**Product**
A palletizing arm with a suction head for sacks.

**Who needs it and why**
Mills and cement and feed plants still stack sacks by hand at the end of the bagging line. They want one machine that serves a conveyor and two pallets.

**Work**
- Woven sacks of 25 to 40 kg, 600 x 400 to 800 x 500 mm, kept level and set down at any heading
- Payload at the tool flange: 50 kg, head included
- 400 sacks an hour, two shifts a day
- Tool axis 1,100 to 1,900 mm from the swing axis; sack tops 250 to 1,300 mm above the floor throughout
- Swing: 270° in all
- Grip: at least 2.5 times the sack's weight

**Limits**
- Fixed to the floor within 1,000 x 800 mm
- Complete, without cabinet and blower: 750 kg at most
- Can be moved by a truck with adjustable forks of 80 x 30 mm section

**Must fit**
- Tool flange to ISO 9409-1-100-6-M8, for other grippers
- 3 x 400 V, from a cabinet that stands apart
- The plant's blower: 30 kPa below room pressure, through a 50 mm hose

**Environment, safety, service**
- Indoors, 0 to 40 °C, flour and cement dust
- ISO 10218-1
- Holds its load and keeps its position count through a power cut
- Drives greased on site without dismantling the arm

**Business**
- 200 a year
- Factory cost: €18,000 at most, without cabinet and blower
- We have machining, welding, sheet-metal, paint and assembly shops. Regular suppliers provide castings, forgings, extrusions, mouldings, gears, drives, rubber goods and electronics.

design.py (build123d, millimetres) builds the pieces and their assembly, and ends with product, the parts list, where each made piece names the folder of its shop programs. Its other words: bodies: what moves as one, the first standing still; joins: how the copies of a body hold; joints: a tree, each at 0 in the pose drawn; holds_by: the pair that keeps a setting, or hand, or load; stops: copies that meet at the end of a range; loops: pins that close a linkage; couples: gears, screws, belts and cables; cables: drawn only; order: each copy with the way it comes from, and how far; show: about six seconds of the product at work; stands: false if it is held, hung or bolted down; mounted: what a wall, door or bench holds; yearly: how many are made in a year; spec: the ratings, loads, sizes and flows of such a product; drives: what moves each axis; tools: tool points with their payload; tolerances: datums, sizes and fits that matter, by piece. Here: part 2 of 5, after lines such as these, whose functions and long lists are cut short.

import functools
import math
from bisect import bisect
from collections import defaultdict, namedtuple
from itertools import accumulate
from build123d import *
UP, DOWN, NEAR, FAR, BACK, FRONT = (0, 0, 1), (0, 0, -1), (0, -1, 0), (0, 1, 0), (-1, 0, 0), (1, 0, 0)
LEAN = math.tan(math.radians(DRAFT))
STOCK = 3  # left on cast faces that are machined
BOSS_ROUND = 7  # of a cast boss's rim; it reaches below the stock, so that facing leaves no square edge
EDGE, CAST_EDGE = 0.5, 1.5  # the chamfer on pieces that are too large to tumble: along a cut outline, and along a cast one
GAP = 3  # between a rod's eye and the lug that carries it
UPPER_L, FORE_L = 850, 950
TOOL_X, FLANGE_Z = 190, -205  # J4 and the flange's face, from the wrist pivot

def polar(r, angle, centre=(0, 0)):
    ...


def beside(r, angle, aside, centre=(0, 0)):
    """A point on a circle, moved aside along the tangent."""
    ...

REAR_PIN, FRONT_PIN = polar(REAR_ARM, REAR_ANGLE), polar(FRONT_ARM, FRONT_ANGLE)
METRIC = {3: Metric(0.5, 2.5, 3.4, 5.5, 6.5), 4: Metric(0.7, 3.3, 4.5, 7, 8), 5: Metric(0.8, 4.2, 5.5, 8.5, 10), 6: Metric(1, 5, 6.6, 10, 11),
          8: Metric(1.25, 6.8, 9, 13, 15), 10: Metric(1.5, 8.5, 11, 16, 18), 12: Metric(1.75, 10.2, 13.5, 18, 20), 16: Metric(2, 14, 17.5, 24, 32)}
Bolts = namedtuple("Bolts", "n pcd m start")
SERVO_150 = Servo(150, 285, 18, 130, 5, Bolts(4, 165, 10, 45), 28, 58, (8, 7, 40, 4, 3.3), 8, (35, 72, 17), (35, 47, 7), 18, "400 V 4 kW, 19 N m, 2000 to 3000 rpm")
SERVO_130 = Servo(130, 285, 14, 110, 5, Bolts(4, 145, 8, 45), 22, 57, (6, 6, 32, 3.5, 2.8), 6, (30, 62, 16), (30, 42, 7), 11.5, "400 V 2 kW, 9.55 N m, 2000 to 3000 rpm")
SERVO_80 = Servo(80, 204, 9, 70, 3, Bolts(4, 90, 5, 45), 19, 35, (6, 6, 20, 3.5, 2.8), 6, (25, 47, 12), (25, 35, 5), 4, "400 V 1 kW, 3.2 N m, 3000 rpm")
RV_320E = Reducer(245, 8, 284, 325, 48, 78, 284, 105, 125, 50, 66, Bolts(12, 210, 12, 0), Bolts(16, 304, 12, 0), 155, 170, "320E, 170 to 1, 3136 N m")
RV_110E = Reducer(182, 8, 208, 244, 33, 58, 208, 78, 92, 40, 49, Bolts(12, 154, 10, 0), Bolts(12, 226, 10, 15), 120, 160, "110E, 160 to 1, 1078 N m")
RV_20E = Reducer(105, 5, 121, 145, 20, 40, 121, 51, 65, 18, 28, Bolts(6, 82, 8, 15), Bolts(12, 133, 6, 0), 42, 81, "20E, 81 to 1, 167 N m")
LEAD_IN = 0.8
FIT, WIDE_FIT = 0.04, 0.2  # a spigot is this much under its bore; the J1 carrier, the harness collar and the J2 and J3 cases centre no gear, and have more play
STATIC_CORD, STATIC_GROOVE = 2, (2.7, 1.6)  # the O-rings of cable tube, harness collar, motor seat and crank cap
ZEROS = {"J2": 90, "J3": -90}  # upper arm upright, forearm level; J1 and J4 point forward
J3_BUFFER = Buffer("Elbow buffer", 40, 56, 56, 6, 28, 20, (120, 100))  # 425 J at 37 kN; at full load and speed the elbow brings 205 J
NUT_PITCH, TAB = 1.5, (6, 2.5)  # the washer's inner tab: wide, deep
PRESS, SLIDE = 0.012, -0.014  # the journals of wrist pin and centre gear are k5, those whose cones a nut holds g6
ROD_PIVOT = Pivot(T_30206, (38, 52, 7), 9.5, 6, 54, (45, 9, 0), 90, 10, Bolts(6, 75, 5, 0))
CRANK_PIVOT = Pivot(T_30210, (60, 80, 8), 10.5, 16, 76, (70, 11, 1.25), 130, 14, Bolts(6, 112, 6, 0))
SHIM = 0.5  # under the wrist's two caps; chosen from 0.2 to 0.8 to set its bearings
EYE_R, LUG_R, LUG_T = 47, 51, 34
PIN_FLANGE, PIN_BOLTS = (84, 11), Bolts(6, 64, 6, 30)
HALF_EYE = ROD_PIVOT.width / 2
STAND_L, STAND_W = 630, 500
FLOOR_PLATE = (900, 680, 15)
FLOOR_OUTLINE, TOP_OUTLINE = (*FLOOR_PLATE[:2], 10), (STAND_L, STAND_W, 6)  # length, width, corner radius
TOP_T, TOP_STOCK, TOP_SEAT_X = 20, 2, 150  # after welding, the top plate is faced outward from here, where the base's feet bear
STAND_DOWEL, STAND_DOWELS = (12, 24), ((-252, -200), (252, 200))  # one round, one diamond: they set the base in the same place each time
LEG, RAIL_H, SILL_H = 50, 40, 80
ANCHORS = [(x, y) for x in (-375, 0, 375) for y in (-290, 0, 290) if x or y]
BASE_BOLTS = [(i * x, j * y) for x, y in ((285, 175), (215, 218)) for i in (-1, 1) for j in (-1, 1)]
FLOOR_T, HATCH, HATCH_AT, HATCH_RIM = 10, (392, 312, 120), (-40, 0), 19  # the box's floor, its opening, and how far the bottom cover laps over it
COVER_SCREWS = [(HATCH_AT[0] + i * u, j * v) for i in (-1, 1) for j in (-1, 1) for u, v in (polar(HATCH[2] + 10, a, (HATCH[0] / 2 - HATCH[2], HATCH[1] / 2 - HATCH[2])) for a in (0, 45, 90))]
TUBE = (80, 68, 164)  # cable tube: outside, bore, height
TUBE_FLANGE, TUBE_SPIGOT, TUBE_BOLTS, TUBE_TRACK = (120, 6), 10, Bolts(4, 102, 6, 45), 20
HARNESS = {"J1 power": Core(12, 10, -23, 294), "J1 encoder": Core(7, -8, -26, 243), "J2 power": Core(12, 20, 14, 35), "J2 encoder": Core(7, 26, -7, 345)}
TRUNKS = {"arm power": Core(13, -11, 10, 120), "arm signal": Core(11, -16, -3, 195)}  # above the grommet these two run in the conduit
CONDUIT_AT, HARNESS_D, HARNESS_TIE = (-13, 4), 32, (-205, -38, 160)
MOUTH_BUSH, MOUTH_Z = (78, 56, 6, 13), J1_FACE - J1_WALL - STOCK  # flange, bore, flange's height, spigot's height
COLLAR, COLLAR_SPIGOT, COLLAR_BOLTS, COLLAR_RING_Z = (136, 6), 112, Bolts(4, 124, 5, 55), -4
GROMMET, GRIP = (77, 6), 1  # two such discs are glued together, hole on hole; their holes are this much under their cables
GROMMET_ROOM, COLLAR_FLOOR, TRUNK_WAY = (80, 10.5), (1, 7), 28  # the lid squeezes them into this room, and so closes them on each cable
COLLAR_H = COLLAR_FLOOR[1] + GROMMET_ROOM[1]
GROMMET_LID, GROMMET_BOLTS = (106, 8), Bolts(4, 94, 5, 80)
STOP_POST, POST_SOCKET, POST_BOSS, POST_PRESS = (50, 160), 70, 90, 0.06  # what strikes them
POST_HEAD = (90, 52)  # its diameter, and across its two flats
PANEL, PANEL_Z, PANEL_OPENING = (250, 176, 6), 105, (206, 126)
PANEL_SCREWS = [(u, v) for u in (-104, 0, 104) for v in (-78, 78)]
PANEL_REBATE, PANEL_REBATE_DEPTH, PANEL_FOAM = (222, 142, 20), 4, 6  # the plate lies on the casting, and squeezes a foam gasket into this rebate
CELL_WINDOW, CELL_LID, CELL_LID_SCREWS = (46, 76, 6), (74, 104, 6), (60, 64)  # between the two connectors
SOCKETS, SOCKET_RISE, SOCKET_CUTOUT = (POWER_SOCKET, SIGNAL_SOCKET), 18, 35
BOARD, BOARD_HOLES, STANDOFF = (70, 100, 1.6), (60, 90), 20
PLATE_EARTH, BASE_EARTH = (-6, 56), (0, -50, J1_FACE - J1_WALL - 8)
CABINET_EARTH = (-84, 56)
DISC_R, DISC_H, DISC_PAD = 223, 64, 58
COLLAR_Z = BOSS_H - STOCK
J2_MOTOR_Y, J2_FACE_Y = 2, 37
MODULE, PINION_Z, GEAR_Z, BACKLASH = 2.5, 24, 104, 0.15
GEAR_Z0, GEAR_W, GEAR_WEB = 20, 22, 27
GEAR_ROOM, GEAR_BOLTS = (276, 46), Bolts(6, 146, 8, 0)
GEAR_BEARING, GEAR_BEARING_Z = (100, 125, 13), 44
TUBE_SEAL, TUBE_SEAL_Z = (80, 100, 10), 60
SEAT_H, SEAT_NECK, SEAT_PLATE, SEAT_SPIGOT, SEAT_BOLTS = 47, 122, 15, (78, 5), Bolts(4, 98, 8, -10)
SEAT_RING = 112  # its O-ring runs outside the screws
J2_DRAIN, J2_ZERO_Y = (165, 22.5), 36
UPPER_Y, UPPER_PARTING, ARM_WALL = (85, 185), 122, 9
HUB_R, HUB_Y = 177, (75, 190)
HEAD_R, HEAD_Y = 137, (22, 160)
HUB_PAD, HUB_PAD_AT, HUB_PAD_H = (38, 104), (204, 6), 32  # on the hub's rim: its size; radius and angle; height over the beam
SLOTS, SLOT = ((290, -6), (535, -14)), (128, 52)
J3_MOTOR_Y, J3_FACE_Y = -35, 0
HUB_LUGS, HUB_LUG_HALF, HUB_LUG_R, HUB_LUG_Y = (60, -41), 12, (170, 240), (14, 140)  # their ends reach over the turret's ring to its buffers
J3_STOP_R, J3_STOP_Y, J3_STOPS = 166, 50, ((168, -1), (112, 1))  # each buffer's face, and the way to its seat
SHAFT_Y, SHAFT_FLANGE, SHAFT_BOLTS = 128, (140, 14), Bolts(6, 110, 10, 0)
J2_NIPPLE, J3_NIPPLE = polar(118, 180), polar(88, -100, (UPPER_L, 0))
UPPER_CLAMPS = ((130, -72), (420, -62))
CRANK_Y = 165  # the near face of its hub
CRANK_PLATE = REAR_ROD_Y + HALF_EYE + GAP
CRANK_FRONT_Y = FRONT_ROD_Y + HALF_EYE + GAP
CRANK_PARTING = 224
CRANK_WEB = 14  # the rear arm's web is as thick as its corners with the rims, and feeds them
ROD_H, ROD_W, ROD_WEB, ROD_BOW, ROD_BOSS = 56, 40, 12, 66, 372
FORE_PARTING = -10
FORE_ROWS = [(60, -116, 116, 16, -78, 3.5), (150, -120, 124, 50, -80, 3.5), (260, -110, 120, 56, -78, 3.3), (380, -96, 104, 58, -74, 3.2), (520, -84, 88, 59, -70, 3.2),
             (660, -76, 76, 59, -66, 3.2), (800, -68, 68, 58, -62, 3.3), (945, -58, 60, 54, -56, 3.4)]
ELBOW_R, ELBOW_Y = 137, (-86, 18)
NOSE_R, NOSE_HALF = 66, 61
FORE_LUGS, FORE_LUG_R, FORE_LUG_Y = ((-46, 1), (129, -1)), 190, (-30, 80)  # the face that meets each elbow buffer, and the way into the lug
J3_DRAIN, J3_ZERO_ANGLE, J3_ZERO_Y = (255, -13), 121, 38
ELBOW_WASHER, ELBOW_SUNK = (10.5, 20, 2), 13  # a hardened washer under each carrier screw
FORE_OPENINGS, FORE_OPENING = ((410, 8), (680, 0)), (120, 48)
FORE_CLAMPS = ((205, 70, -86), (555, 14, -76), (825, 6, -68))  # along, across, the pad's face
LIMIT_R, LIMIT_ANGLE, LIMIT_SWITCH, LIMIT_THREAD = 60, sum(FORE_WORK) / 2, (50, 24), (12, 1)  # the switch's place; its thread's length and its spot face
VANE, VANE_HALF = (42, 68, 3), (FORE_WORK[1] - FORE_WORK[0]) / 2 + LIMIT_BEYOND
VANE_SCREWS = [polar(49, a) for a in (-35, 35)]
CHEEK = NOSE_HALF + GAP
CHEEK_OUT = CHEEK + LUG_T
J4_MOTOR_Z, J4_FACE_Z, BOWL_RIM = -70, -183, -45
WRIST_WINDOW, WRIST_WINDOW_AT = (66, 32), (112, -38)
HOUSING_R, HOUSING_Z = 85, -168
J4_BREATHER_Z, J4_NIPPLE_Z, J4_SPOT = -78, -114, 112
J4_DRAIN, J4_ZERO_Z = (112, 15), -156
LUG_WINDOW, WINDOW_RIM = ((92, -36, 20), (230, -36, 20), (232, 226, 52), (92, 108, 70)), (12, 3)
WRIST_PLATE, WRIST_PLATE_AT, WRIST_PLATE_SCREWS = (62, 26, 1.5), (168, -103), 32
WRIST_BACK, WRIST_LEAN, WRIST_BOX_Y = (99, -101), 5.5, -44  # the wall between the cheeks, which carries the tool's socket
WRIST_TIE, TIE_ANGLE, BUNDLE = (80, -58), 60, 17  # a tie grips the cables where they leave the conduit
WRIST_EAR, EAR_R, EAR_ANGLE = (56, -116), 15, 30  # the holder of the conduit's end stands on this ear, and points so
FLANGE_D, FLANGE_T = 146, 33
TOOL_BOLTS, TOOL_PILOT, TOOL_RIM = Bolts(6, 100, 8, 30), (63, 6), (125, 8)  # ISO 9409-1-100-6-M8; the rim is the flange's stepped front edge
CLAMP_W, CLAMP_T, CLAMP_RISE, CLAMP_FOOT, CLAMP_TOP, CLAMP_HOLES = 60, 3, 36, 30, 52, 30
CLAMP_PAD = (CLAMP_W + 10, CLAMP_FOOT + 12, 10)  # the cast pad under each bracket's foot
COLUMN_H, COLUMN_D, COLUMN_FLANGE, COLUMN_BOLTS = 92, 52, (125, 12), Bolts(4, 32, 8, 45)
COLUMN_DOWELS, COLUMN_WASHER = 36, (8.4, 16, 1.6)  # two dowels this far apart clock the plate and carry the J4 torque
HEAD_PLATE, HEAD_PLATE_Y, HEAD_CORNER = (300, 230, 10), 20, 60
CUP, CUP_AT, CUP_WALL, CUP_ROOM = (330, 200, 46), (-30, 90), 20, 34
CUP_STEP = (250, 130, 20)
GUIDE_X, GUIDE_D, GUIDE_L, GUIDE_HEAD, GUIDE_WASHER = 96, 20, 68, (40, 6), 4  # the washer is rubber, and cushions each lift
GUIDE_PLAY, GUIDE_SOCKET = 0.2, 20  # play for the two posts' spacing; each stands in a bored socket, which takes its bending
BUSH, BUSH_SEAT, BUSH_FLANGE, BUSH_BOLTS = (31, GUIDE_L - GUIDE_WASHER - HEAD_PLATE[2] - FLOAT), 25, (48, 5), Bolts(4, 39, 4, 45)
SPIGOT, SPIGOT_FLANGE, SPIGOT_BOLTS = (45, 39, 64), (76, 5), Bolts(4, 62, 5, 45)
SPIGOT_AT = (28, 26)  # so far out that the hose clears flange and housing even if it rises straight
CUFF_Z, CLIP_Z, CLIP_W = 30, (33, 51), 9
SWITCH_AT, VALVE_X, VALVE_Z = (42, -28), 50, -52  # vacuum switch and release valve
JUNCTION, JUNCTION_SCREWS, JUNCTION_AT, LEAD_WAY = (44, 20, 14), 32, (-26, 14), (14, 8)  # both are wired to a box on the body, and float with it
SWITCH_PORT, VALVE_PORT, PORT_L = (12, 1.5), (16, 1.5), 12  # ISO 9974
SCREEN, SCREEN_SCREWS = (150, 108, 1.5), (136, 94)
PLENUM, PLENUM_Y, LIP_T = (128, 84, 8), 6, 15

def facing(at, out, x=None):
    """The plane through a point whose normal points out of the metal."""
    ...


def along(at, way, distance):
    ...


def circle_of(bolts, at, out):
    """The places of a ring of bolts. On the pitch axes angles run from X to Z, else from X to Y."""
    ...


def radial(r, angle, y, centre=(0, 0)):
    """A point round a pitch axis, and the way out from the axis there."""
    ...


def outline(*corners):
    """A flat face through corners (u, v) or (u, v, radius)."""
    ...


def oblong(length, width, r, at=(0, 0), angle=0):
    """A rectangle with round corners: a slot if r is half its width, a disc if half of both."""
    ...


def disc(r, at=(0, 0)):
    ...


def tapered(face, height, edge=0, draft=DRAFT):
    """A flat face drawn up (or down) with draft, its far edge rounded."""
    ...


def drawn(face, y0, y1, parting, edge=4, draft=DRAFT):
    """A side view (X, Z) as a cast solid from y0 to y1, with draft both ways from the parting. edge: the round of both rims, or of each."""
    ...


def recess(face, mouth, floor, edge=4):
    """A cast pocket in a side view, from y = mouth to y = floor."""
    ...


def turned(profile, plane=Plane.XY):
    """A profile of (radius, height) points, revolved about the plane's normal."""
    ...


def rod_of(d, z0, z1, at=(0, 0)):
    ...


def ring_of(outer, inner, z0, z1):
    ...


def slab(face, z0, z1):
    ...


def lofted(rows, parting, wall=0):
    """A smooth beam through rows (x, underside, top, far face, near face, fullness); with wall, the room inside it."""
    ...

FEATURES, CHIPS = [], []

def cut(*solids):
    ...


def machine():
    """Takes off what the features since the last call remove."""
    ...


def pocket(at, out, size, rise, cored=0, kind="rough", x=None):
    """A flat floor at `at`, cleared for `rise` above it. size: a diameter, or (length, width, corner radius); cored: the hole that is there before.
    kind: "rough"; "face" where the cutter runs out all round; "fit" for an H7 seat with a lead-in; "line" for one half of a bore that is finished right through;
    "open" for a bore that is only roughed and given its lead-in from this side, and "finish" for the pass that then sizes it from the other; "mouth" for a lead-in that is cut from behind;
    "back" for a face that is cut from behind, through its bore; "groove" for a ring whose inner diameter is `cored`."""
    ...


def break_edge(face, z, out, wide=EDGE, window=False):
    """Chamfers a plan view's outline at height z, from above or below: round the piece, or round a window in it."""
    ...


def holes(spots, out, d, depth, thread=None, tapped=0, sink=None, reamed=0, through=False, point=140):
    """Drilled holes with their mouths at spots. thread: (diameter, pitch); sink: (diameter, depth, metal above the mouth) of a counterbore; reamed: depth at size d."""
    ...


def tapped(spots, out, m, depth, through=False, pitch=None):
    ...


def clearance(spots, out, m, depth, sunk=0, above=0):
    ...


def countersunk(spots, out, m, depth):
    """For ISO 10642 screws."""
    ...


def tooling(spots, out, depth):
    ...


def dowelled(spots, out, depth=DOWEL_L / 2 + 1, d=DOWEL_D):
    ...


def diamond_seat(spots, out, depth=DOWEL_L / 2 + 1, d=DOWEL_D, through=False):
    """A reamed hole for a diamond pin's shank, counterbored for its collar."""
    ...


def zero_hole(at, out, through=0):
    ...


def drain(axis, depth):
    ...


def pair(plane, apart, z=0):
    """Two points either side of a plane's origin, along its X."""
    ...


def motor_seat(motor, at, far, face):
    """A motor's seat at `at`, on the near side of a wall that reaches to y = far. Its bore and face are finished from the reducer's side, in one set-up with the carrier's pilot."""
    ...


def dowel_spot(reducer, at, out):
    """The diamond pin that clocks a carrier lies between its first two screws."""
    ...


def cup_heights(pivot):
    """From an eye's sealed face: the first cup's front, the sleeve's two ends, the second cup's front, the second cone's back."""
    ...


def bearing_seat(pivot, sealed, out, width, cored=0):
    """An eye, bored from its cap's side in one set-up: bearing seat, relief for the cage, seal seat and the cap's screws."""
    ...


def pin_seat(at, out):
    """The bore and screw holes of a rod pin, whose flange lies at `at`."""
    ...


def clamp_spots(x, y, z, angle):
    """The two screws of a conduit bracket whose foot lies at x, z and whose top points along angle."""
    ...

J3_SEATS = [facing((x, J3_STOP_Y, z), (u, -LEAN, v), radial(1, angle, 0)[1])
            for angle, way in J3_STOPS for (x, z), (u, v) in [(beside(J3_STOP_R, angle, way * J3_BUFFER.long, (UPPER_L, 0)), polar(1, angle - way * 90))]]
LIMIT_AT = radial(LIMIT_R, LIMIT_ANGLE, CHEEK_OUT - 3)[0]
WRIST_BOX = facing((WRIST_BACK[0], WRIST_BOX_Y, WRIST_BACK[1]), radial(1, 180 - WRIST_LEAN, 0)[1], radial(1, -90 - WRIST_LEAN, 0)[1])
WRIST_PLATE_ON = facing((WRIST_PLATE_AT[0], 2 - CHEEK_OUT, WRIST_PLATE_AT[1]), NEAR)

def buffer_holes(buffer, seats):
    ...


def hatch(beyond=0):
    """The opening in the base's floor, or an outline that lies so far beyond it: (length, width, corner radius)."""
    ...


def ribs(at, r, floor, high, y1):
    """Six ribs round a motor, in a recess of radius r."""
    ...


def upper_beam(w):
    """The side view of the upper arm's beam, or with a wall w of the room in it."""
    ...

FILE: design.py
def hub_pad(w):
    """The pad on the hub's rim, or with a wall w the room in it"""
    (wide, long), (r, angle), edge = HUB_PAD, HUB_PAD_AT, 2 if w else 4
    return drawn(oblong(wide - 2 * w, long - 2 * w, 2 * edge, polar(r, angle), angle), UPPER_Y[0] - HUB_PAD_H + w, UPPER_PARTING, UPPER_PARTING, edge)


@functools.cache
def upper_arm_pattern():
    (y0, y1), p, elbow = UPPER_Y, UPPER_PARTING, (UPPER_L, 0)
    seat, half = J3_BUFFER.long - (p - J3_STOP_Y) * LEAN, J3_BUFFER.wide / 2
    sides = [[(*beside(u, angle, way * v, elbow), r) for u, v, r in ((HEAD_R - 11, seat - 18, 0), (J3_STOP_R - half - 3, seat, 0), (J3_STOP_R + half + 5, seat, 5))] for angle, way in J3_STOPS]
    with BuildPart() as arm:
        add(drawn(upper_beam(0), y0, y1, p, 9))
        cut(recess(disc(HEAD_R + 8, elbow), y1 + 1, HEAD_Y[1] - 1, 0))  # room for the crank
        add([drawn(disc(HUB_R + 1), *HUB_Y, p, 5), drawn(disc(HEAD_R + 3, elbow), HEAD_Y[0] - STOCK, HEAD_Y[1], p, (BOSS_ROUND, 2)),
             *[drawn(outline(*[(*polar(HUB_LUG_R[k], a + way * HUB_LUG_HALF), (7, 12)[k]) for k, way in ((0, -1), (1, -1), (1, 1), (0, 1))]), *HUB_LUG_Y, p, 4) for a in HUB_LUGS],  # stop lugs
             hub_pad(0),
             drawn(outline(*sides[0], *sides[1][::-1]), HEAD_Y[0], p + 6, p, 0),  # the J3 buffers bear on this block
             *[drawn(oblong(*CLAMP_PAD, at), p, y1 + 4 + STOCK, p, BOSS_ROUND) for at in UPPER_CLAMPS]])
        cut(recess(disc(SHAFT_FLANGE[0] / 2 + 42, elbow), HEAD_Y[1] + 1, SHAFT_Y + 6, 5))
    return arm.part


@functools.cache
def upper_arm_cores():
    """The hollow of the beam and of the hub's pad, with its two openings, and the rooms of the two reducers."""
    (y0, y1), p, s, w, elbow = UPPER_Y, UPPER_PARTING, STOCK, ARM_WALL, (UPPER_L, 0)
    with BuildPart() as beam:
        add(drawn(upper_beam(w), y0 + w, y1 - w, p, 5))
        cut(drawn(disc(HUB_R - 4), 0, 250, p, 0), drawn(disc(HEAD_R - 10, elbow), 0, 250, p, 0), recess(disc(HEAD_R + 8 + w, elbow), y1, HEAD_Y[1] - 1 - w, 0))
        add([hub_pad(w - 1), *[drawn(oblong(*SLOT, SLOT[1] / 2, at), y0 - 25, y1 + 25, p, 0) for at in SLOTS]])
    rooms = [turned([(0, -30), (rv.flange / 2 - s - 4, -30), (rv.flange / 2 - s, mouth - y), (rv.flange / 2 - s, rv.f1 - s), (rv.pilot / 2 - s, rv.f1 - s), (rv.pilot / 2 - s, rv.height + gap, 8),
                     (0, rv.height + gap)], facing((x, y, 0), FAR)) for rv, x, y, mouth, gap in ((RV_320E, 0, J2_FACE_Y, HUB_Y[0], 8), (RV_110E, UPPER_L, J3_FACE_Y, HEAD_Y[0] - s, 5))]
    return [beam.part, *rooms]


def make_upper_arm():
    with BuildPart() as arm:
        add(upper_arm_pattern())
        cut(*upper_arm_cores())
        pocket((UPPER_L, HEAD_Y[0], 0), NEAR, 2 * HEAD_R + 6, STOCK, RV_110E.flange - 2 * STOCK)
        for rv, x, y, mouth in ((RV_320E, 0, J2_FACE_Y, HUB_Y[0]), (RV_110E, UPPER_L, J3_FACE_Y, HEAD_Y[0])):
            pocket((x, y + rv.f1, 0), NEAR, rv.flange + 2, y + rv.f1 - mouth, rv.pilot - 2 * STOCK)
            pocket((x, y + rv.rear + 1, 0), NEAR, rv.pilot + WIDE_FIT, rv.rear + 1 - rv.f1, rv.pilot - 2 * STOCK, "fit")
            tapped(circle_of(rv.outer, (x, y + rv.f1, 0), NEAR), NEAR, rv.outer.m, 2.4 * rv.outer.m)
        buffer_holes(J3_BUFFER, J3_SEATS)
        pocket((UPPER_L, SHAFT_Y, 0), FAR, SHAFT_FLANGE[0] + FIT, 6, kind="fit")
        holes(circle_of(SHAFT_BOLTS, (UPPER_L, SHAFT_Y, 0), FAR), FAR, METRIC[10].core, 27, (10, METRIC[10].pitch), 24)
        holes([(J2_NIPPLE[0], HUB_Y[1], J2_NIPPLE[1])], FAR, METRIC[6].core, 22, (6, 1), 12, (18, 2, 1))  # grease nipples
        holes([(J3_NIPPLE[0], SHAFT_Y + 6, J3_NIPPLE[1])], FAR, METRIC[6].core, 40, (6, 1), 12, (18, 2, 1))
        zero_hole(*radial(HUB_LUG_R[1] - 7, HUB_LUGS[0], J2_ZERO_Y), 66)
        zero_hole(*radial(HEAD_R + 1, J3_ZERO_ANGLE + ZEROS["J3"], J3_ZERO_Y, (UPPER_L, 0)))
        for x, z in UPPER_CLAMPS:
            pocket((x, UPPER_Y[1] + 4, z), FAR, (CLAMP_W + 18, 50, 12), STOCK)
            tapped(clamp_spots(x, UPPER_Y[1] + 4, z, -90), FAR, 6, 16)
        for out, side in ((NEAR, 0), (FAR, 1)):
            tooling([(-120, HUB_Y[side], way * 120) for way in (-1, 1)], out, 60)
            tooling([(x, UPPER_Y[side], z) for x, z in ((670, -100), (620, 50))], out, 16)
        machine()
    return arm.part


@functools.cache
def forearm_pattern():
    p = FORE_PARTING
    lugs = [outline(*[(*beside(u, angle, way * v), r) for u, v, r in ((110, 0, 0), (FORE_LUG_R, 0, 5), (FORE_LUG_R - 8, 46, 12), (100, 84, 0))]) for angle, way in FORE_LUGS]
    with BuildPart() as arm:
        add([lofted(FORE_ROWS, p), *[drawn(lug, *FORE_LUG_Y, p, 2) for lug in lugs]])  # stop lugs
        cut(recess(disc(HEAD_R + 9), FORE_LUG_Y[1] + 1, ELBOW_Y[1] - 1, 0))  # room for the upper arm's head
        add([drawn(disc(ELBOW_R + 1), *ELBOW_Y, p), drawn(disc(NOSE_R + 1, (FORE_L, 0)), -NOSE_HALF - STOCK, NOSE_HALF + STOCK, p, BOSS_ROUND),
             *[drawn(oblong(*CLAMP_PAD, (x, z), 90), y - STOCK, p - 20, p - 20, BOSS_ROUND) for x, z, y in FORE_CLAMPS]])
        cut(recess(disc(ELBOW_R - 13), ELBOW_Y[0] - 1, J3_MOTOR_Y - STOCK, 6), recess(disc(RV_110E.flange / 2 + 2), ELBOW_Y[1] + 1, J3_FACE_Y + 6, 3))
        add(ribs((0, 0), ELBOW_R - 13, J3_MOTOR_Y - STOCK, 36, J3_MOTOR_Y))
    return arm.part


@functools.cache
def forearm_core():
    """The hollow of the beam and of its nose; the openings carry its prints."""
    p, w, (both, far), nose = FORE_PARTING, ARM_WALL - 1, FORE_OPENINGS, (FORE_L, 0)
    with BuildPart() as core:
        add(lofted(FORE_ROWS, p, w))
        cut(drawn(disc(ELBOW_R - 2), -150, 150, p, 0), recess(disc(HEAD_R + 9 + w), 70, ELBOW_Y[1] - 1 - w, 0), drawn(disc(NOSE_R - 12, nose), -150, 150, p, 0))
        add([drawn(disc(NOSE_R - 10, nose), 28 - NOSE_HALF, NOSE_HALF - 28, p),
             drawn(oblong(*FORE_OPENING, FORE_OPENING[1] / 2, both), -105, 61 + 25, p, 0), drawn(oblong(*FORE_OPENING, FORE_OPENING[1] / 2, far), p, 61 + 25, p, 0)])
    return core.part


def make_forearm():
    rv, motor = RV_110E, SERVO_130
    with BuildPart() as arm:
        add(forearm_pattern())
        cut(forearm_core())
        motor_seat(motor, (0, J3_MOTOR_Y, 0), J3_FACE_Y + 6, 196)
        holes(circle_of(rv.inner, (0, J3_MOTOR_Y, 0), NEAR), NEAR, METRIC[10].clear, J3_FACE_Y - J3_MOTOR_Y + 1, sink=(ELBOW_WASHER[1] + 1, ELBOW_SUNK, 1), through=True)
        drain("J3", ELBOW_R + 5 - motor.spigot / 2)
        zero_hole(*radial(FORE_LUG_R - 3, J3_ZERO_ANGLE, J3_ZERO_Y), 43)
        for x, z, y in FORE_CLAMPS:
            pocket((x, y, z), NEAR, (48, CLAMP_W + 16, 12), STOCK)
            tapped(clamp_spots(x, y, z, 180), NEAR, 6, 13)
        pocket((FORE_L, -NOSE_HALF, 0), NEAR, 2 * NOSE_R + 4, STOCK)
        pocket((FORE_L, 0, 0), NEAR, ROD_PIVOT.seal[0], NOSE_HALF, kind="line")
        pocket((0, J3_FACE_Y, 0), FAR, rv.carrier + FIT, 6, motor.spigot - 2, "fit")
        diamond_seat(dowel_spot(rv, (0, J3_FACE_Y, 0), FAR), FAR)
        pocket((FORE_L, NOSE_HALF, 0), FAR, 2 * NOSE_R + 4, STOCK)
        pocket((FORE_L, 0, 0), FAR, ROD_PIVOT.seal[0], NOSE_HALF, kind="line")
        tapped([(FORE_L + u, NOSE_HALF, v) for u, v in VANE_SCREWS], FAR, 4, 11)
        tooling(circle_of(Bolts(3, 220, 6, 60), (0, J3_MOTOR_Y - STOCK, 0), NEAR), NEAR, 46)
        tooling([(772, -64, 0)], NEAR, 16)
        tooling([(772, 60, 0)], FAR, 16)
        machine()
    return arm.part


@functools.cache
def crank_pattern():
    p, y1 = CRANK_PARTING, CRANK_PLATE + LUG_T
    (rx, rz), (fx, fz) = REAR_PIN, FRONT_PIN
    rear = ((rx - 22, rz - 36), (-46, -62), (40, 0), (-28, 132), (rx + 12, rz + 40))
    front = ((-50, -50), (58, -62, 60), (fx + 40, fz - 24), (fx - 28, fz + 34), (140, 203, 60), (-50, 150, 20))
    with BuildPart() as crank:
        add([drawn(outline(*rear), CRANK_PLATE + 2, y1 - 2, p), drawn(outline(*front), CRANK_Y + 5, p + 6, p, 4),
             drawn(disc(76), CRANK_Y - STOCK, CRANK_Y + CRANK_PIVOT.width + STOCK, p, BOSS_ROUND),
             drawn(disc(LUG_R, REAR_PIN), CRANK_PLATE - STOCK, y1 + STOCK, p, BOSS_ROUND), drawn(disc(LUG_R + 6, FRONT_PIN), CRANK_FRONT_Y - STOCK, p + 8, p, (BOSS_ROUND, 2))])
        cut(recess(outline((rx + 52, rz - 58, 8), (-94, -16, 8), (-64, 66, 8), (-64, 136, 8), (rx + 68, rz + 4, 8)), y1, CRANK_PLATE + 2 + CRANK_WEB))
    return crank.part


def crank_cores():
    p, (fx, fz) = CRANK_PARTING, FRONT_PIN
    room = outline((88, 22, 6), (fx - 6, fz - 70, 8), (160, 194, 8), (-34, 140, 8), (-34, 80, 8), (52, 72, 30))
    return [drawn(room, CRANK_Y + 15, p + 30, p), drawn(disc(33), CRANK_Y - 25, p + 45, p, 0), drawn(disc(LUG_R - 5, FRONT_PIN), CRANK_FRONT_Y + LUG_T + STOCK, p + 30, p, 0)]


def make_crank():
    (rx, rz), (fx, fz), pivot = REAR_PIN, FRONT_PIN, CRANK_PIVOT
    with BuildPart() as crank:
        add(crank_pattern())
        cut(*crank_cores())
        pocket((0, CRANK_Y, 0), NEAR, 154, STOCK, 62)
        pocket((rx, CRANK_PLATE, rz), NEAR, 2 * LUG_R + 4, STOCK)
        pocket((fx, CRANK_FRONT_Y, fz), NEAR, 2 * LUG_R + 16, STOCK)
        pocket((0, CRANK_Y + pivot.width, 0), FAR, 154, 7, 62)
        bearing_seat(pivot, (0, CRANK_Y, 0), FAR, pivot.width, 62)
        pocket((rx, CRANK_PLATE + LUG_T, rz), FAR, 2 * LUG_R + 4, STOCK)
        pin_seat((rx, CRANK_PLATE + LUG_T, rz), FAR)
        pocket((fx, CRANK_FRONT_Y + LUG_T, fz), FAR, PIN_FLANGE[0] + 3, STOCK)
        pin_seat((fx, CRANK_FRONT_Y + LUG_T, fz), FAR)
        tooling([(x, CRANK_PLATE + 2, z) for x, z in ((-270, 178), (-100, 30))], NEAR, CRANK_WEB + 2)
        tooling([(x, CRANK_Y + 5, z) for x, z in ((0, 116), (92, 60), (172, 170))], NEAR, 12)
        machine()
    return crank.part


@functools.cache
def rod_pattern(length, bow):
    """A levelling rod; the front one is bowed to clear the elbow, and is of I section."""
    h, panels = ROD_H / 2, []
    if bow:
        shank = ((-44, 4), (10, bow + h, 100), (length - 14, bow + h, 100), (length + 43, 4), (length - 36, -10), (length - 62, bow - h, 40), (62, bow - h, 40), (36, -10))
        w = h - 11
        bend = outline((505, bow - w, 9), (length - 56, bow - w, 50), (length - 36, bow - w - 12, 5), (length - 16, bow - 8, 5), (length - 44, bow + w, 70), (505, bow + w, 9))  # it follows the bow
        panels = [recess(face, way * (ROD_W / 2 + 1), way * ROD_WEB / 2) for face in (oblong(240, 2 * w, 9, (200, bow)), bend) for way in (-1, 1)]
    else:
        shank = ((10, 42), (110, h, 300), (length - 110, h, 300), (length - 10, 42), (length - 10, -42), (length - 110, -h, 300), (110, -h, 300), (10, -42))
        panels = [recess(oblong(length - 200, ROD_H - 22, 9, (length / 2, 0)), ROD_W / 2 + 1, 0.5)]
    with BuildPart() as rod:
        add([drawn(outline(*shank), -ROD_W / 2, ROD_W / 2, 0, 7), *[drawn(disc(EYE_R + 1, (x, 0)), -HALF_EYE - STOCK, HALF_EYE + STOCK, 0, BOSS_ROUND) for x in (0, length)]])
        if bow:
            add(drawn(oblong(48, ROD_H + 12, 8, (ROD_BOSS, bow)), -ROD_W + 4, ROD_W / 2 + 3, 0))  # boss with two tapped holes
        cut(*panels, *[recess(disc(20, (x, 0)), way * (HALF_EYE + STOCK + 1), 0, 0) for x in (0, length) for way in (-1, 1)])
    return rod.part


def machine_eyes(length, bow, caps):
    tooling([(x, -ROD_W / 2, bow) for x in (120, length - 120)], NEAR, ROD_W)
    for x, out in zip((0, length), caps):
        for way in (NEAR, FAR):
            pocket(along((x, 0, 0), way, HALF_EYE), way, 2 * EYE_R + 6, STOCK, 37)
        bearing_seat(ROD_PIVOT, along((x, 0, 0), out, -HALF_EYE), out, ROD_PIVOT.width, 37)


def make_rear_rod():
    with BuildPart() as rod:
        add(rod_pattern(UPPER_L, 0))
        machine_eyes(UPPER_L, 0, (FAR, NEAR))
        machine()
    return rod.part


def make_front_rod():
    with BuildPart() as rod:
        add(rod_pattern(FORE_L, ROD_BOW))
        machine_eyes(FORE_L, ROD_BOW, (NEAR, FAR))
        tapped([(ROD_BOSS, -ROD_W + 4, ROD_BOW + v) for v in (-16, 16)], NEAR, 10, 18)
        machine()
    return rod.part

@functools.cache
def wrist_pattern():
    out, (fx, fz), x = CHEEK_OUT - 2, FRONT_PIN, TOOL_X
    near = ((-44, 96, 58), (-72, -22, 60), (110, -132, 30), (x + 96, -132, 8), (x + 96, BOWL_RIM, 4), (208, BOWL_RIM, 60))
    far = ((-66, -24, 40), (110, -131, 30), (x + 90, -131, 8), (fx + LUG_R + 2, fz + 110, LUG_R), (-56, 26, 40))
    plan = outline((-100, -120), (x - 10, -120), (x - 10, -out - 1), (x + 92, -out - 1, 92), (x + 92, 120), (-100, 120))
    with BuildPart() as wrist:
        add([drawn(outline(*near), -out, 0, 0, 5) & slab(plan, -200, 200), drawn(outline(*far), 0, out, 0, 5),
             drawn(disc(LUG_R), -CHEEK_OUT - STOCK, CHEEK_OUT + STOCK, 0, BOSS_ROUND), drawn(disc(LUG_R - 3, FRONT_PIN), 0, CHEEK_OUT + STOCK, 0, BOSS_ROUND),
             drawn(oblong(4 * EAR_R, 2 * EAR_R, EAR_R, polar(EAR_R, EAR_ANGLE + 30, WRIST_EAR), EAR_ANGLE + 30), -out - STOCK, 0, 0, 2),
             rod_of(2 * HOUSING_R, HOUSING_Z - 10, -110, (x, 0)) & drawn(oblong(300, 100, 0, (x, HOUSING_Z - 5 + 50)), -100, 100, 0, 0),
             turned([(0, -147), (HOUSING_R - 1, -147), (HOUSING_R + 4, -144), (HOUSING_R + 4, -120), (0, -120)], Plane((x, 0, 0)))])  # collar of the housing
        cut(recess(outline(*LUG_WINDOW), out + 1, CHEEK - 1, 0),  # window of the lug
            recess(oblong(*WRIST_WINDOW, WRIST_WINDOW[1] / 2, WRIST_WINDOW_AT, -32), -out - 1, -CHEEK + 1, 0))
    return wrist.part


@functools.cache
def wrist_core():
    """The room between the cheeks, the bowl round the motor, and the reducer's room."""
    y, x, floor, rv = CHEEK + 2, TOOL_X, J4_MOTOR_Z + STOCK, RV_20E
    back = [WRIST_BACK[0] + (z - WRIST_BACK[1]) * math.tan(math.radians(WRIST_LEAN)) for z in (-150, floor)]
    rim = Face(outline(*LUG_WINDOW).outer_wire().offset_2d(WINDOW_RIM[0]))
    between = outline((-100, 380), (-100, -150), (back[0], -150), (back[1], floor, 10), (x, floor), (x, BOWL_RIM), (320, BOWL_RIM), (320, 380))
    seat = J4_FACE_Z + rv.f1 - STOCK
    with BuildPart() as core:
        add([facing((0, y, 0), NEAR) * slab(between, 0, 2 * y), slab(outline((x - 60, -78, 10), (x + 77, -78, 76), (x + 77, y, 40), (x - 60, y)), floor, BOWL_RIM + 50),
             recess(rim, y - 1, y + WINDOW_RIM[1], 2),  # the step round the lug's window
             turned([(0, -200), (rv.flange / 2 - 4, -200), (rv.flange / 2 - 4, seat), (rv.pilot / 2 - STOCK, seat), (rv.pilot / 2 - STOCK, -108, 6), (31, -108), (31, floor + 1), (0, floor + 1)], Plane((x, 0, 0)))])
        cut(facing((0, y + 1, 0), NEAR) * tapered(disc(LUG_R - 4, FRONT_PIN), y + 1 - CHEEK + STOCK, 0, 45))  # bevelled pad for the rod pin
    return core.part


def make_wrist():
    (fx, fz), rv, motor, x = FRONT_PIN, RV_20E, SERVO_80, TOOL_X
    seat = J4_FACE_Z + rv.f1
    with BuildPart() as wrist:
        add(wrist_pattern())
        cut(wrist_core())
        for out in (NEAR, FAR):
            pocket(along((0, 0, 0), out, CHEEK_OUT), out, 2 * LUG_R + 4, STOCK)
            pocket(along((0, 0, 0), out, CHEEK), out, ROD_PIVOT.bearing.od, LUG_T, kind="line")
            tapped(circle_of(ROD_PIVOT.bolts, along((0, 0, 0), out, CHEEK_OUT), out), out, ROD_PIVOT.bolts.m, 13)
        pocket((fx, CHEEK_OUT, fz), FAR, 2 * LUG_R, STOCK)
        pocket((fx, CHEEK, fz), NEAR, 2 * LUG_R - 8, STOCK)
        pin_seat((fx, CHEEK, fz), NEAR)
        pocket((x, 0, HOUSING_Z), DOWN, 2 * HOUSING_R + 4, 5, rv.flange - 8)
        break_edge(disc(HOUSING_R, (x, 0)), HOUSING_Z, DOWN, CAST_EDGE)
        pocket((x, 0, seat), DOWN, rv.flange + 2, seat - HOUSING_Z, rv.pilot - 2 * STOCK)
        pocket((x, 0, J4_FACE_Z + rv.rear + 1), DOWN, rv.pilot + FIT, rv.rear + 1 - rv.f1, rv.pilot - 2 * STOCK, "fit")
        tapped(circle_of(rv.outer, (x, 0, seat), DOWN), DOWN, 6, 18)
        pocket((x, 0, J4_MOTOR_Z + STOCK + 1), DOWN, motor.spigot + FIT, J4_MOTOR_Z + STOCK + 1 + 108, 62, "fit")
        pocket((x, 0, J4_MOTOR_Z), UP, J4_SPOT, STOCK + 2, motor.spigot, "back")
        tapped(circle_of(motor.bolts, (x, 0, J4_MOTOR_Z), UP), UP, 5, 14)
        for out in (NEAR, FAR):
            tooling([along((u, 0, v), out, CHEEK_OUT - 2) for u, v in ((20, -58), WRIST_TIE)], out, LUG_T)
        tooling([(x, CHEEK_OUT - 2, z) for x, z in ((70, 70), (160, 210))], FAR, LUG_T)
        clearance([(WRIST_EAR[0], 2 - CHEEK_OUT - STOCK, WRIST_EAR[1])], NEAR, 6, LUG_T + 1)
        holes([LIMIT_AT], FAR, LIMIT_THREAD[0] - LIMIT_THREAD[1], LUG_T - 4, LIMIT_THREAD, LUG_T - 4, (LIMIT_SWITCH[1], 0, 3), through=True)
        tapped(pair(WRIST_BOX, JUNCTION_SCREWS), tuple(WRIST_BOX.z_dir), 4, 9)
        tapped(pair(WRIST_PLATE_ON, WRIST_PLATE_SCREWS), NEAR, 4, 9)
        zero_hole((x, HOUSING_R, J4_ZERO_Z), FAR, 12)
        for out, z in ((NEAR, J4_BREATHER_Z), (FAR, J4_NIPPLE_Z)):
            holes([along((x, 0, z), out, CHEEK_OUT - 2)], out, METRIC[6].core, 62 if out == NEAR else 42, (6, 1), 12, (18, 2, 1))
        machine()
    return wrist.part


# ================================================================ Turned pieces

Turning = namedtuple("Turning", "z0 outside inside grooves threads edge")


def contour(z0, steps, edge, side=1):
    """(radius, height) corners of diameters [(d, up to)] with their edges broken; side is -1 for a bore."""
    radii, heights, points = [d / 2 for d, _ in steps], [z0, *(z for _, z in steps)], []
    for k, r in enumerate(radii):
        for neighbour, z, way in ((k - 1, heights[k], 1), (k + 1, heights[k + 1], -1)):
            proud = side * (r - radii[neighbour]) if 0 <= neighbour < len(radii) else 3 * edge
            c = min(edge, proud / 2.5) if r else 0
            points += [(r - side * c, z), (r, z + way * c)][::way] if c > 0.1 else [(r, z)]
    return points


def turning(z0, outside, inside=(), grooves=(), threads=(), edge=LEAD_IN):
    """Revolves stepped diameters about Z and lists them for the lathe. grooves: (floor's diameter, from, to); threads: (d, pitch, from, to)."""
    FEATURES.append(Turning(z0, outside, inside, grooves, threads, edge))
    bore = contour(z0, inside or [(0, outside[-1][1])], edge, -1)
    revolve(Plane.XZ * outline(*contour(z0, outside, edge), *bore[::-1]), Axis.Z)
    if grooves:
        cut(*[ring_of(d + 8, d, a, b) for d, a, b in grooves])


def involute_teeth(teeth):
    """A spur gear's outline, 20 degrees, with a tooth on X."""
    pitch = MODULE * teeth / 2
    base, tip, root = pitch * math.cos(math.radians(20)), pitch + MODULE, pitch - 1.25 * MODULE

    def half(r):
        pressure = math.acos(min(base / r, 1))
        return math.degrees((math.pi * MODULE / 2 - BACKLASH / 2) / (2 * pitch) + math.tan(math.radians(20)) - math.radians(20) - math.tan(pressure) + pressure)

    start, edges = max(base, root), []
    radii = [start + (tip - start) * k / 4 for k in range(5)]
    for k in range(teeth):
        a = 360 * k / teeth
        edges += [Edge.make_spline([Vector(*polar(r, a + way * half(r))) for r in radii]) for way in (-1, 1)]
        edges += [Edge.make_line(polar(root, a + way * half(start)), polar(start, a + way * half(start))) for way in (-1, 1) if start > root]
        edges += [Edge.make_line(polar(tip, a - half(tip)), polar(tip, a + half(tip))), Edge.make_line(polar(root, a + half(start)), polar(root, a + 360 / teeth - half(start)))]
    return Face(Wire(edges))


INPUT_FLANGE, GEAR_BORE = 170, TUBE[0] + 4  # of the J1 reducer's input sleeve


def make_centre_gear():
    """. It sits on the J1 reducer's input sleeve and runs round the cable tube. Its teeth are cut in tempered steel, and no quench follows."""
    top, (race, _, wide) = GEAR_Z0 + GEAR_W, GEAR_BEARING
    with BuildPart() as gear:
        turning(GEAR_Z0, [(MODULE * (GEAR_Z + 2), top), (race + 7, GEAR_BEARING_Z), (race + PRESS, GEAR_BEARING_Z + wide - 0.5)], [(INPUT_FLANGE, GEAR_WEB), (GEAR_BORE, GEAR_BEARING_Z + wide - 0.5)])
        extrude(Pos(0, 0, GEAR_Z0) * involute_teeth(GEAR_Z), 40, dir=UP, mode=Mode.INTERSECT)
        clearance(circle_of(GEAR_BOLTS, (0, 0, top), UP), UP, GEAR_BOLTS.m, top - GEAR_WEB + 1, 8.5)
        tooling([(0, way * GEAR_BOLTS.pcd / 2, top) for way in (-1, 1)], UP, top - GEAR_WEB + 1)
        machine()
    return gear.part


PINION_HUB, PINION_WELL, END_WASHER = 46, 40, (36, 5)
PINION_TEETH = (DISC_PAD + SEAT_H - GEAR_Z0 - GEAR_W - 1, DISC_PAD + SEAT_H - GEAR_Z0 + 1)  # from the motor's face


def make_pinion():
    """. Heights count from the J1 motor's face."""
    motor, (z0, z1) = SERVO_150, PINION_TEETH
    with BuildPart() as pinion:
        turning(motor.spigot_h + 1, [(PINION_HUB, z0), (MODULE * (PINION_Z + 2), z1)], [(motor.shaft, motor.shaft_l + 1), (PINION_WELL, z1)])
        extrude(involute_teeth(PINION_Z), z1, dir=UP, mode=Mode.INTERSECT)
        with BuildSketch():
            Rectangle(motor.shaft / 2 + motor.key[4], motor.key[0], align=(Align.MIN, Align.CENTER))  # keyway, DIN 6885
        extrude(amount=z1, mode=Mode.SUBTRACT)
    return pinion.part


def make_end_washer():
    with BuildPart() as washer:
        turning(0, [END_WASHER], [(METRIC[8].clear, END_WASHER[1])], edge=0.5)
    return washer.part


def static_groove(bore, z):
    """For an O-ring on a spigot in that bore."""
    wide, deep = STATIC_GROOVE
    return bore - 2 * deep, z - wide / 2, z + wide / 2


def make_cable_tube():
    """. An O-ring seals its foot; the collar's lip seal runs on its top, which is hardened and plunge-ground."""
    (d, bore, high), (flange, thick) = TUBE, TUBE_FLANGE
    with BuildPart() as tube:
        turning(-TUBE_SPIGOT, [(d - FIT, 0), (flange, thick), (d + 1, high - TUBE_TRACK), (d, high)], [(bore, high)], [static_groove(d, -TUBE_SPIGOT / 2)], edge=2)
        clearance(circle_of(TUBE_BOLTS, (0, 0, 0), DOWN), DOWN, TUBE_BOLTS.m, thick + 1)
        machine()
    return tube.part


def cable_ways(play):
    """The four motor cables' holes, and the one that the two trunks share: (diameter, x, y)."""
    return [(core.d + play, core.x, core.y) for core in HARNESS.values()] + [(TRUNK_WAY, *CONDUIT_AT)]


def make_harness_collar():
    """. It goes over the cable tube's end from above, its spigot entering before the lip seal in it does; the grommet lies on its floor."""
    (flange, thick), (under, floor), z0 = COLLAR, COLLAR_FLOOR, TUBE_SEAL_Z - COLLAR_Z
    with BuildPart() as collar:
        turning(z0, [(COLLAR_SPIGOT - WIDE_FIT, 0), (flange, thick), (GROMMET_LID[0], COLLAR_H)], [(TUBE_SEAL[1], z0 + TUBE_SEAL[2]), (TUBE[0] + 4, under), (0, floor), (GROMMET_ROOM[0], COLLAR_H)],
                [static_groove(COLLAR_SPIGOT, COLLAR_RING_Z)])
        clearance(circle_of(COLLAR_BOLTS, (0, 0, thick), UP), UP, COLLAR_BOLTS.m, thick + 1)
        tapped(circle_of(GROMMET_BOLTS, (0, 0, COLLAR_H), UP), UP, GROMMET_BOLTS.m, 14)
        for d, x, y in cable_ways(2):
            pocket((x, y, under - 1), UP, d, floor - under + 1)
        machine()
    return collar.part


def make_harness_bush():
    """. The harness slides in it where it leaves the cable tube's foot."""
    flange, bore, thick, deep = MOUTH_BUSH
    with BuildPart() as bush:
        turning(-thick, [(flange, 0), (TUBE[1] + 0.2, deep)], [(bore, deep)], edge=2)
    return bush.part


def make_stop_post():
    """. It is pressed to the floor of its socket in the turret, with its flats along the radius; they meet the buffers."""
    (d, long), (head, flats), neck = STOP_POST, POST_HEAD, POST_SOCKET + 1
    with BuildPart() as post:
        turning(0, [(d + POST_PRESS, neck), (head, long)], edge=1.5)
        for out in (NEAR, FAR):
            pocket(along((0, 0, (neck + long) / 2), out, flats / 2), out, (long - neck + 2, head - 14, 0), (head - flats) / 2, kind="face", x=UP)
        machine()
    return post.part


def pin_end(pivot):
    """A pivot pin's journal, thread relief and thread, from the eye's sealed face."""
    bore, back = pivot.bearing.bore, cup_heights(pivot)[4]
    end = math.ceil(back + pivot.nut[1] + pivot.nut[2] + 1)
    return [(bore + SLIDE, back - 2), (bore - 0.1, end)], [(bore - 2.4, back - 3.5, back - 0.5)], [(bore, NUT_PITCH, back - 0.5, end)]


def make_rod_pin():
    """Heights count from the rod's sealed face."""
    (flange, thick), (journal, relief, thread), seat = PIN_FLANGE, pin_end(ROD_PIVOT), -GAP - LUG_T
    with BuildPart() as pin:
        turning(seat - thick, [(flange, seat), (ROD_PIVOT.seal[0] - 0.02, ROD_PIVOT.first), *journal], grooves=relief, threads=thread)
        clearance(circle_of(PIN_BOLTS, (0, 0, seat - thick), DOWN), DOWN, PIN_BOLTS.m, thick + 1, 6.5)
        machine()
    return pin.part


def make_crank_shaft():
    """. Heights count from the crank's sealed face."""
    (flange, thick), (journal, relief, thread), z0 = SHAFT_FLANGE, pin_end(CRANK_PIVOT), SHAFT_Y - CRANK_Y
    bore, (_, end), (wide, deep) = CRANK_PIVOT.bearing.bore, journal[1], TAB
    with BuildPart() as shaft:
        turning(z0, [(flange, z0 + thick), (CRANK_PIVOT.seal[0], CRANK_PIVOT.first), *journal], grooves=relief, threads=thread)
        clearance(circle_of(SHAFT_BOLTS, (0, 0, z0), DOWN), DOWN, SHAFT_BOLTS.m, thick + 1)
        pocket((bore / 2 - deep + wide, 0, end - 16), UP, (3 * wide, wide, wide / 2), 16, kind="slot")  # for the tab washer
        machine()
    return shaft.part


def make_wrist_pin():
    """. It is pressed into the forearm's nose up to its collar."""
    pivot, bore = ROD_PIVOT, ROD_PIVOT.bearing.bore
    d, shoulder = pivot.seal[0], CHEEK + pivot.first + SHIM
    end = shoulder + pivot.bearing.cone
    with BuildPart() as pin:
        turning(-end, [(bore + PRESS, -shoulder), (d - 0.1, -NOSE_HALF - 2.5), (d + 6, -NOSE_HALF), (d + 0.06, NOSE_HALF - 1), (d - 0.1, shoulder), (bore + PRESS, end)])
    return pin.part


def make_bearing_sleeve(pivot):
    """. It stands between the two outer rings."""
    od = pivot.bearing.od
    with BuildPart() as sleeve:
        turning(0, [(od - 0.1, pivot.sleeve)], [(od - 9, pivot.sleeve)], edge=0.4)
    return sleeve.part


def make_bearing_spacer(pivot):
    """. The nut clamps it between the two cones; it is ground to the length that leaves their rollers no play."""
    b = pivot.bearing
    long = pivot.sleeve + 2 * (b.width - b.cone)
    with BuildPart() as spacer:
        turning(0, [(b.bore + 8, long)], [(b.bore + 0.2, long)], edge=0.5)
    return spacer.part


CAP_RING_Z = -4  # the crank cap's O-ring


def make_bearing_cap(pivot):
    """Its spigot bears on the outer ring; heights count from the eye's face."""
    od, z0, top = pivot.bearing.od, cup_heights(pivot)[3] - pivot.width, pivot.cap_h
    sealed = pivot is CRANK_PIVOT
    room = [(od - 6, z0 + 4), (od - 12, top - 4)] if sealed else [(od - 5, top - 3)]
    with BuildPart() as cap:
        turning(z0, [(od - FIT, 0), (pivot.cap, top)], [*room, (0, top)], [static_groove(od, CAP_RING_Z)] * sealed, edge=0.5)
        clearance(circle_of(pivot.bolts, (0, 0, top), UP), UP, pivot.bolts.m, top + 1, pivot.bolts.m + 0.5)
        machine()
    return cap.part


FLANGE_BACK = J4_FACE_Z - FLANGE_Z
TOOL_DOWEL = (TOOL_BOLTS.pcd / 2, 0, 0)


def make_tool_flange():
    """Its face is ISO 9409-1-100-6-M8; its skirt shields the J4 reducer's seal."""
    rv, back = RV_20E, (0, 0, FLANGE_BACK)
    with BuildPart() as flange:
        turning(0, [TOOL_RIM, (FLANGE_D, FLANGE_T)], [TOOL_PILOT, (0, FLANGE_BACK), (rv.carrier + FIT, FLANGE_BACK + rv.nose - 1), (rv.front + 3, FLANGE_T)])
        clearance(circle_of(rv.inner, (0, 0, 0), DOWN), DOWN, rv.inner.m, FLANGE_BACK + 1, 12)
        tapped(circle_of(TOOL_BOLTS, (0, 0, 0), DOWN), DOWN, TOOL_BOLTS.m, 14)
        dowelled([TOOL_DOWEL], DOWN)
        diamond_seat(dowel_spot(rv, back, UP), UP)
        holes([back], UP, 8, FLANGE_BACK - J4_DRAIN[1] + 1)
        drain("J4", FLANGE_D / 2)
        zero_hole((0, FLANGE_D / 2, J4_DRAIN[1]), FAR)
        machine()
    return flange.part


COLUMN_PILOT = 16


def make_head_column():
    (flange, thick), foot = COLUMN_FLANGE, (0, 0, -COLUMN_H)
    with BuildPart() as column:
        turning(-COLUMN_H - 5, [(COLUMN_PILOT - FIT, -COLUMN_H), (COLUMN_D, -thick), (flange, 0), (TOOL_PILOT[0] - FIT, TOOL_PILOT[1] - 1)])
        clearance(circle_of(TOOL_BOLTS, (0, 0, 0), UP), UP, TOOL_BOLTS.m, thick + 1)
        diamond_seat([TOOL_DOWEL], UP, thick + 1, through=True)
        tapped(circle_of(COLUMN_BOLTS, foot, DOWN), DOWN, COLUMN_BOLTS.m, 23)
        dowelled(pair(Plane.XY, COLUMN_DOWELS, -COLUMN_H), DOWN)  # drilled and reamed through the head plate
        machine()
    return column.part


def make_guide_bush():
    with BuildPart() as bush:
        turning(0.5 - HEAD_PLATE[2], [(BUSH_SEAT - 0.02, 0), BUSH_FLANGE, BUSH], [(GUIDE_D + GUIDE_PLAY, BUSH[1])], edge=0.5)
        clearance(circle_of(BUSH_BOLTS, (0, 0, 0), DOWN), DOWN, BUSH_BOLTS.m, BUSH_FLANGE[1] + 1)
        machine()
    return bush.part


def make_guide_post():
    """Heights count from the suction body's top; a screw from below draws it to the floor of its socket."""
    head, thick = GUIDE_HEAD
    with BuildPart() as post:
        turning(-GUIDE_SOCKET, [(GUIDE_D - 0.02, GUIDE_L), (head, GUIDE_L + thick)])
        tapped([(0, 0, -GUIDE_SOCKET)], DOWN, 8, 16)
        machine()
    return post.part


def make_hose_spigot():
    (d, bore, high), (flange, thick) = SPIGOT, SPIGOT_FLANGE
    with BuildPart() as spigot:
        turning(-4, [(d - FIT, 0), (flange, thick), (d, high)], [(bore, high)], [(d - 1.6, z + 1.5, z + CLIP_W - 1.5) for z in CLIP_Z])  # the clips draw the cuff into the grooves
        clearance(circle_of(SPIGOT_BOLTS, (0, 0, 0), DOWN), DOWN, SPIGOT_BOLTS.m, thick + 1)
        machine()
    return spigot.part


# ================================================================ Milled pieces

SEAT_BORE = MODULE * (PINION_Z + 2) + 3


def make_motor_seat():
    """It carries the J1 motor; heights count from the turret's pad."""
    motor, top, (spigot, deep) = SERVO_150, (0, 0, SEAT_H), SEAT_SPIGOT
    with BuildPart() as seat:
        with BuildSketch(Plane.XY.offset(SEAT_H)):
            RectangleRounded(motor.frame, motor.frame, 14)
        extrude(amount=-SEAT_PLATE)
        Cylinder(SEAT_NECK / 2, SEAT_H, align=(Align.CENTER, Align.CENTER, Align.MIN))
        Cylinder(spigot / 2, deep, align=(Align.CENTER, Align.CENTER, Align.MAX))
        pocket((0, 0, SEAT_H - 6), UP, motor.spigot + FIT, 6, kind="fit")
        pocket((0, 0, -deep - 1), UP, SEAT_BORE, SEAT_H + deep - 5)
        pocket((0, 0, STATIC_GROOVE[1]), DOWN, SEAT_RING + STATIC_CORD + 3, STATIC_GROOVE[1], SEAT_RING + STATIC_CORD - 3, "groove")
        clearance(circle_of(SEAT_BOLTS, (0, 0, SEAT_H - 6), UP), UP, SEAT_BOLTS.m, SEAT_H - 5, 12)
        tapped(circle_of(motor.bolts, top, UP), UP, motor.bolts.m, SEAT_PLATE, True)
        machine()
    return seat.part


def corners(length, width):
    return [(i * length / 2, j * width / 2) for i in (-1, 1) for j in (-1, 1)]


CUP_H = CUP[2] + CUP_STEP[2]
CUP_CEILING = CUP_ROOM - CUP_H
CUP_MOUTH = (CUP[0] - 2 * CUP_WALL, CUP[1] - 2 * CUP_WALL)
VALVE_AT = (VALVE_X, -CUP[1] / 2, VALVE_Z)
BODY_BOX = facing((*JUNCTION_AT, 0), UP, NEAR)
SCREEN_SPOTS = [(x, y + PLENUM_Y) for x, y in corners(*SCREEN_SCREWS)]


def make_suction_body():
    """Heights count from its top. The underside is"""
    (d, bore, _), (way, deep) = SPIGOT, LEAD_WAY
    with BuildPart() as body:
        with BuildSketch():
            SlotOverall(*CUP_STEP[:2])
        extrude(amount=-CUP_STEP[2])
        with BuildSketch(Plane.XY.offset(-CUP_STEP[2])):
            SlotOverall(*CUP[:2])
        extrude(amount=-CUP[2])
        for (long, wide, _), z in ((CUP_STEP, 0), (CUP, -CUP_STEP[2])):
            break_edge(oblong(long, wide, wide / 2), z, UP)
        pocket((0, 0, CUP_CEILING), DOWN, (*CUP_MOUTH, CUP_MOUTH[1] / 2), CUP_ROOM)
        pocket((0, PLENUM_Y, CUP_CEILING + PLENUM[2]), DOWN, (*PLENUM[:2], 12), PLENUM[2])
        tapped([(*p, CUP_CEILING) for p in SCREEN_SPOTS], DOWN, 4, 9)
        pocket((*SPIGOT_AT, -5), UP, d, 5, kind="fit")
        pocket((*SPIGOT_AT, CUP_CEILING + PLENUM[2] - 1), UP, bore, -CUP_CEILING - PLENUM[2] - 4)
        tapped(circle_of(SPIGOT_BOLTS, (*SPIGOT_AT, 0), UP), UP, SPIGOT_BOLTS.m, 11)
        for at in pair(Plane.XY, 2 * GUIDE_X, -GUIDE_SOCKET):
            pocket(at, UP, GUIDE_D, GUIDE_SOCKET, kind="fit")
        clearance(pair(Plane.XY, 2 * GUIDE_X, CUP_CEILING), DOWN, 8, -CUP_CEILING - GUIDE_SOCKET + 1)
        pocket((JUNCTION_AT[0], 14 - CUP_STEP[1] / 2, -deep), UP, (way, 56, 5), deep)  # the valve's lead passes under the plate here
        tapped(pair(BODY_BOX, JUNCTION_SCREWS), UP, 4, 9)
        holes([(*SWITCH_AT, 0)], UP, SWITCH_PORT[0] - SWITCH_PORT[1], -CUP_CEILING - 6, SWITCH_PORT, PORT_L + 3)
        tapped([VALVE_AT], NEAR, VALVE_PORT[0], CUP_WALL + 1, True, VALVE_PORT[1])
        machine()
    return body.part


# ================================================================ Pieces from plate, sheet and tube; each blank is what the laser cuts

def floor_plate_blank():
    with BuildSketch() as blank:
        RectangleRounded(*FLOOR_OUTLINE)
        with Locations(*ANCHORS):
            Circle(9, mode=Mode.SUBTRACT)
    return blank.sketch


def make_floor_plate():
    with BuildPart() as plate:
        extrude(floor_plate_blank(), FLOOR_PLATE[2])
        break_edge(oblong(*FLOOR_OUTLINE), FLOOR_PLATE[2], UP)
        tooling([(*p, FLOOR_PLATE[2]) for p in corners(STAND_L - 4 * LEG, STAND_W - LEG)], UP, FLOOR_PLATE[2])  # the long sills cover them
        machine()
    return plate.part


TOP_WINDOW = hatch(HATCH_RIM + 8)  # the base's bottom cover comes out through it


def top_plate_blank():
    with BuildSketch() as blank:
        RectangleRounded(*TOP_OUTLINE)
        add(oblong(*TOP_WINDOW, HATCH_AT), mode=Mode.SUBTRACT)
    return blank.sketch


def make_top_plate():
    seat = STAND_L / 2 + 11 - TOP_SEAT_X
    with BuildPart() as plate:
        extrude(top_plate_blank(), TOP_T + TOP_STOCK)
        break_edge(oblong(*TOP_OUTLINE), 0, DOWN)
        break_edge(oblong(*TOP_WINDOW, HATCH_AT), 0, DOWN, window=True)
        break_edge(oblong(*TOP_OUTLINE), TOP_T + TOP_STOCK, UP, TOP_STOCK + EDGE)  # it reaches below the two seats
        machine()
        tapped([(*p, TOP_T + TOP_STOCK) for p in BASE_BOLTS], UP, 16, TOP_T + TOP_STOCK, True)
        for way in (-1, 1):
            pocket((way * (TOP_SEAT_X + seat / 2), 0, TOP_T), UP, (seat, STAND_W + 22, 10), TOP_STOCK)
        tooling([(x, y, TOP_T + TOP_STOCK) for x, y in corners(2 * TOP_SEAT_X - 60, HATCH[1] + 74)], UP, TOP_T + TOP_STOCK)
        for hole, p in zip((dowelled, diamond_seat), STAND_DOWELS):
            hole([(*p, TOP_T)], UP, STAND_DOWEL[1] / 2 + 1, STAND_DOWEL[0])
        machine()
    return plate.part


LONG_RAIL, SHORT_RAIL = STAND_L - 2 * LEG, STAND_W - 2 * LEG


def make_box_tube(high, length, wall, corner):
    with BuildPart() as tube:
        with BuildSketch():
            RectangleRounded(LEG, high, corner)
            RectangleRounded(LEG - 2 * wall, high - 2 * wall, corner - wall, mode=Mode.SUBTRACT)
        extrude(amount=length)
    return tube.part


def socket_screws(socket):
    return corners(32, socket.long + 10)


def panel_blank():
    with BuildSketch() as blank:
        RectangleRounded(*PANEL[:2], 6)
        with Locations(*PANEL_SCREWS):
            Circle(METRIC[6].clear / 2, mode=Mode.SUBTRACT)
        for socket in SOCKETS:
            with Locations((socket.y, -SOCKET_RISE)):
                RectangleRounded(SOCKET_CUTOUT, socket.long - 7, 2, mode=Mode.SUBTRACT)
        RectangleRounded(*CELL_WINDOW, mode=Mode.SUBTRACT)
    return blank.sketch


def make_connector_plate():
    top = PANEL[2]
    with BuildPart() as plate:
        extrude(panel_blank(), top)
        tapped([(socket.y + u, v - SOCKET_RISE, top) for socket in SOCKETS for u, v in socket_screws(socket)], UP, 4, top, True)
        tapped([(*PLATE_EARTH, top), (*CABINET_EARTH, top)], UP, 5, top, True)
        tapped([(*p, top) for p in corners(*CELL_LID_SCREWS)], UP, 4, top, True)
        tapped([(*p, top) for p in corners(*BOARD_HOLES)], UP, 3, top, True)
        machine()
    return plate.part


def plate_gasket_blank():
    long, wide, r = PANEL_REBATE
    with BuildSketch() as blank:
        RectangleRounded(long - 1, wide - 1, r)
        RectangleRounded(*PANEL_OPENING, 12, mode=Mode.SUBTRACT)
    return blank.sketch


def battery_lid_blank(gasket=False):
    with BuildSketch() as blank:
        RectangleRounded(*CELL_LID)
        with Locations(*corners(*CELL_LID_SCREWS)):
            Circle(METRIC[4].clear / 2, mode=Mode.SUBTRACT)
        if gasket:
            RectangleRounded(*CELL_WINDOW, mode=Mode.SUBTRACT)
    return blank.sketch


def bottom_cover_blank(gasket=False):
    with BuildSketch() as blank:
        add(oblong(*hatch(HATCH_RIM), HATCH_AT))
        with Locations(*COVER_SCREWS):
            Circle(METRIC[5].clear / 2, mode=Mode.SUBTRACT)
        if gasket:
            add(oblong(*hatch(), HATCH_AT), mode=Mode.SUBTRACT)
    return blank.sketch


def make_flat(blank, thick):
    """A lid or a gasket"""
    with BuildPart() as flat:
        extrude(blank, thick)
    return flat.part


def vane_blank():
    inner, outer, _ = VANE
    with BuildSketch() as blank:
        with BuildLine():
            arcs = [CenterArc((0, 0), r, -VANE_HALF, 2 * VANE_HALF) for r in (inner, outer)]
            for end in (0, 1):
                Line(arcs[0] @ end, arcs[1] @ end)
        make_face()
    return blank.sketch


def make_limit_vane():
    thick = VANE[2]
    with BuildPart() as vane:
        extrude(vane_blank(), thick, dir=UP)
        countersunk([(*p, thick) for p in VANE_SCREWS], UP, 4, thick)
        machine()
    return vane.part


def shim_blank():
    bolts = ROD_PIVOT.bolts
    with BuildSketch() as blank:
        Circle(ROD_PIVOT.cap / 2)
        Circle(ROD_PIVOT.bearing.od / 2 + 0.3, mode=Mode.SUBTRACT)
        with PolarLocations(bolts.pcd / 2, bolts.n, bolts.start):
            Circle(METRIC[bolts.m].clear / 2, mode=Mode.SUBTRACT)
    return blank.sketch


def make_cap_shim():
    with BuildPart() as shim:
        extrude(shim_blank(), SHIM)
    return shim.part

def grommet_blank():
    with BuildSketch() as blank:
        Circle(GROMMET[0] / 2)
        for core in (*HARNESS.values(), *TRUNKS.values()):  # the cables are threaded through before their contacts go into the connectors
            with Locations((core.x, core.y)):
                Circle((core.d - GRIP) / 2, mode=Mode.SUBTRACT)
    return blank.sketch


def make_harness_grommet():
    with BuildPart() as grommet:
        extrude(grommet_blank(), GROMMET[1])
    return grommet.part
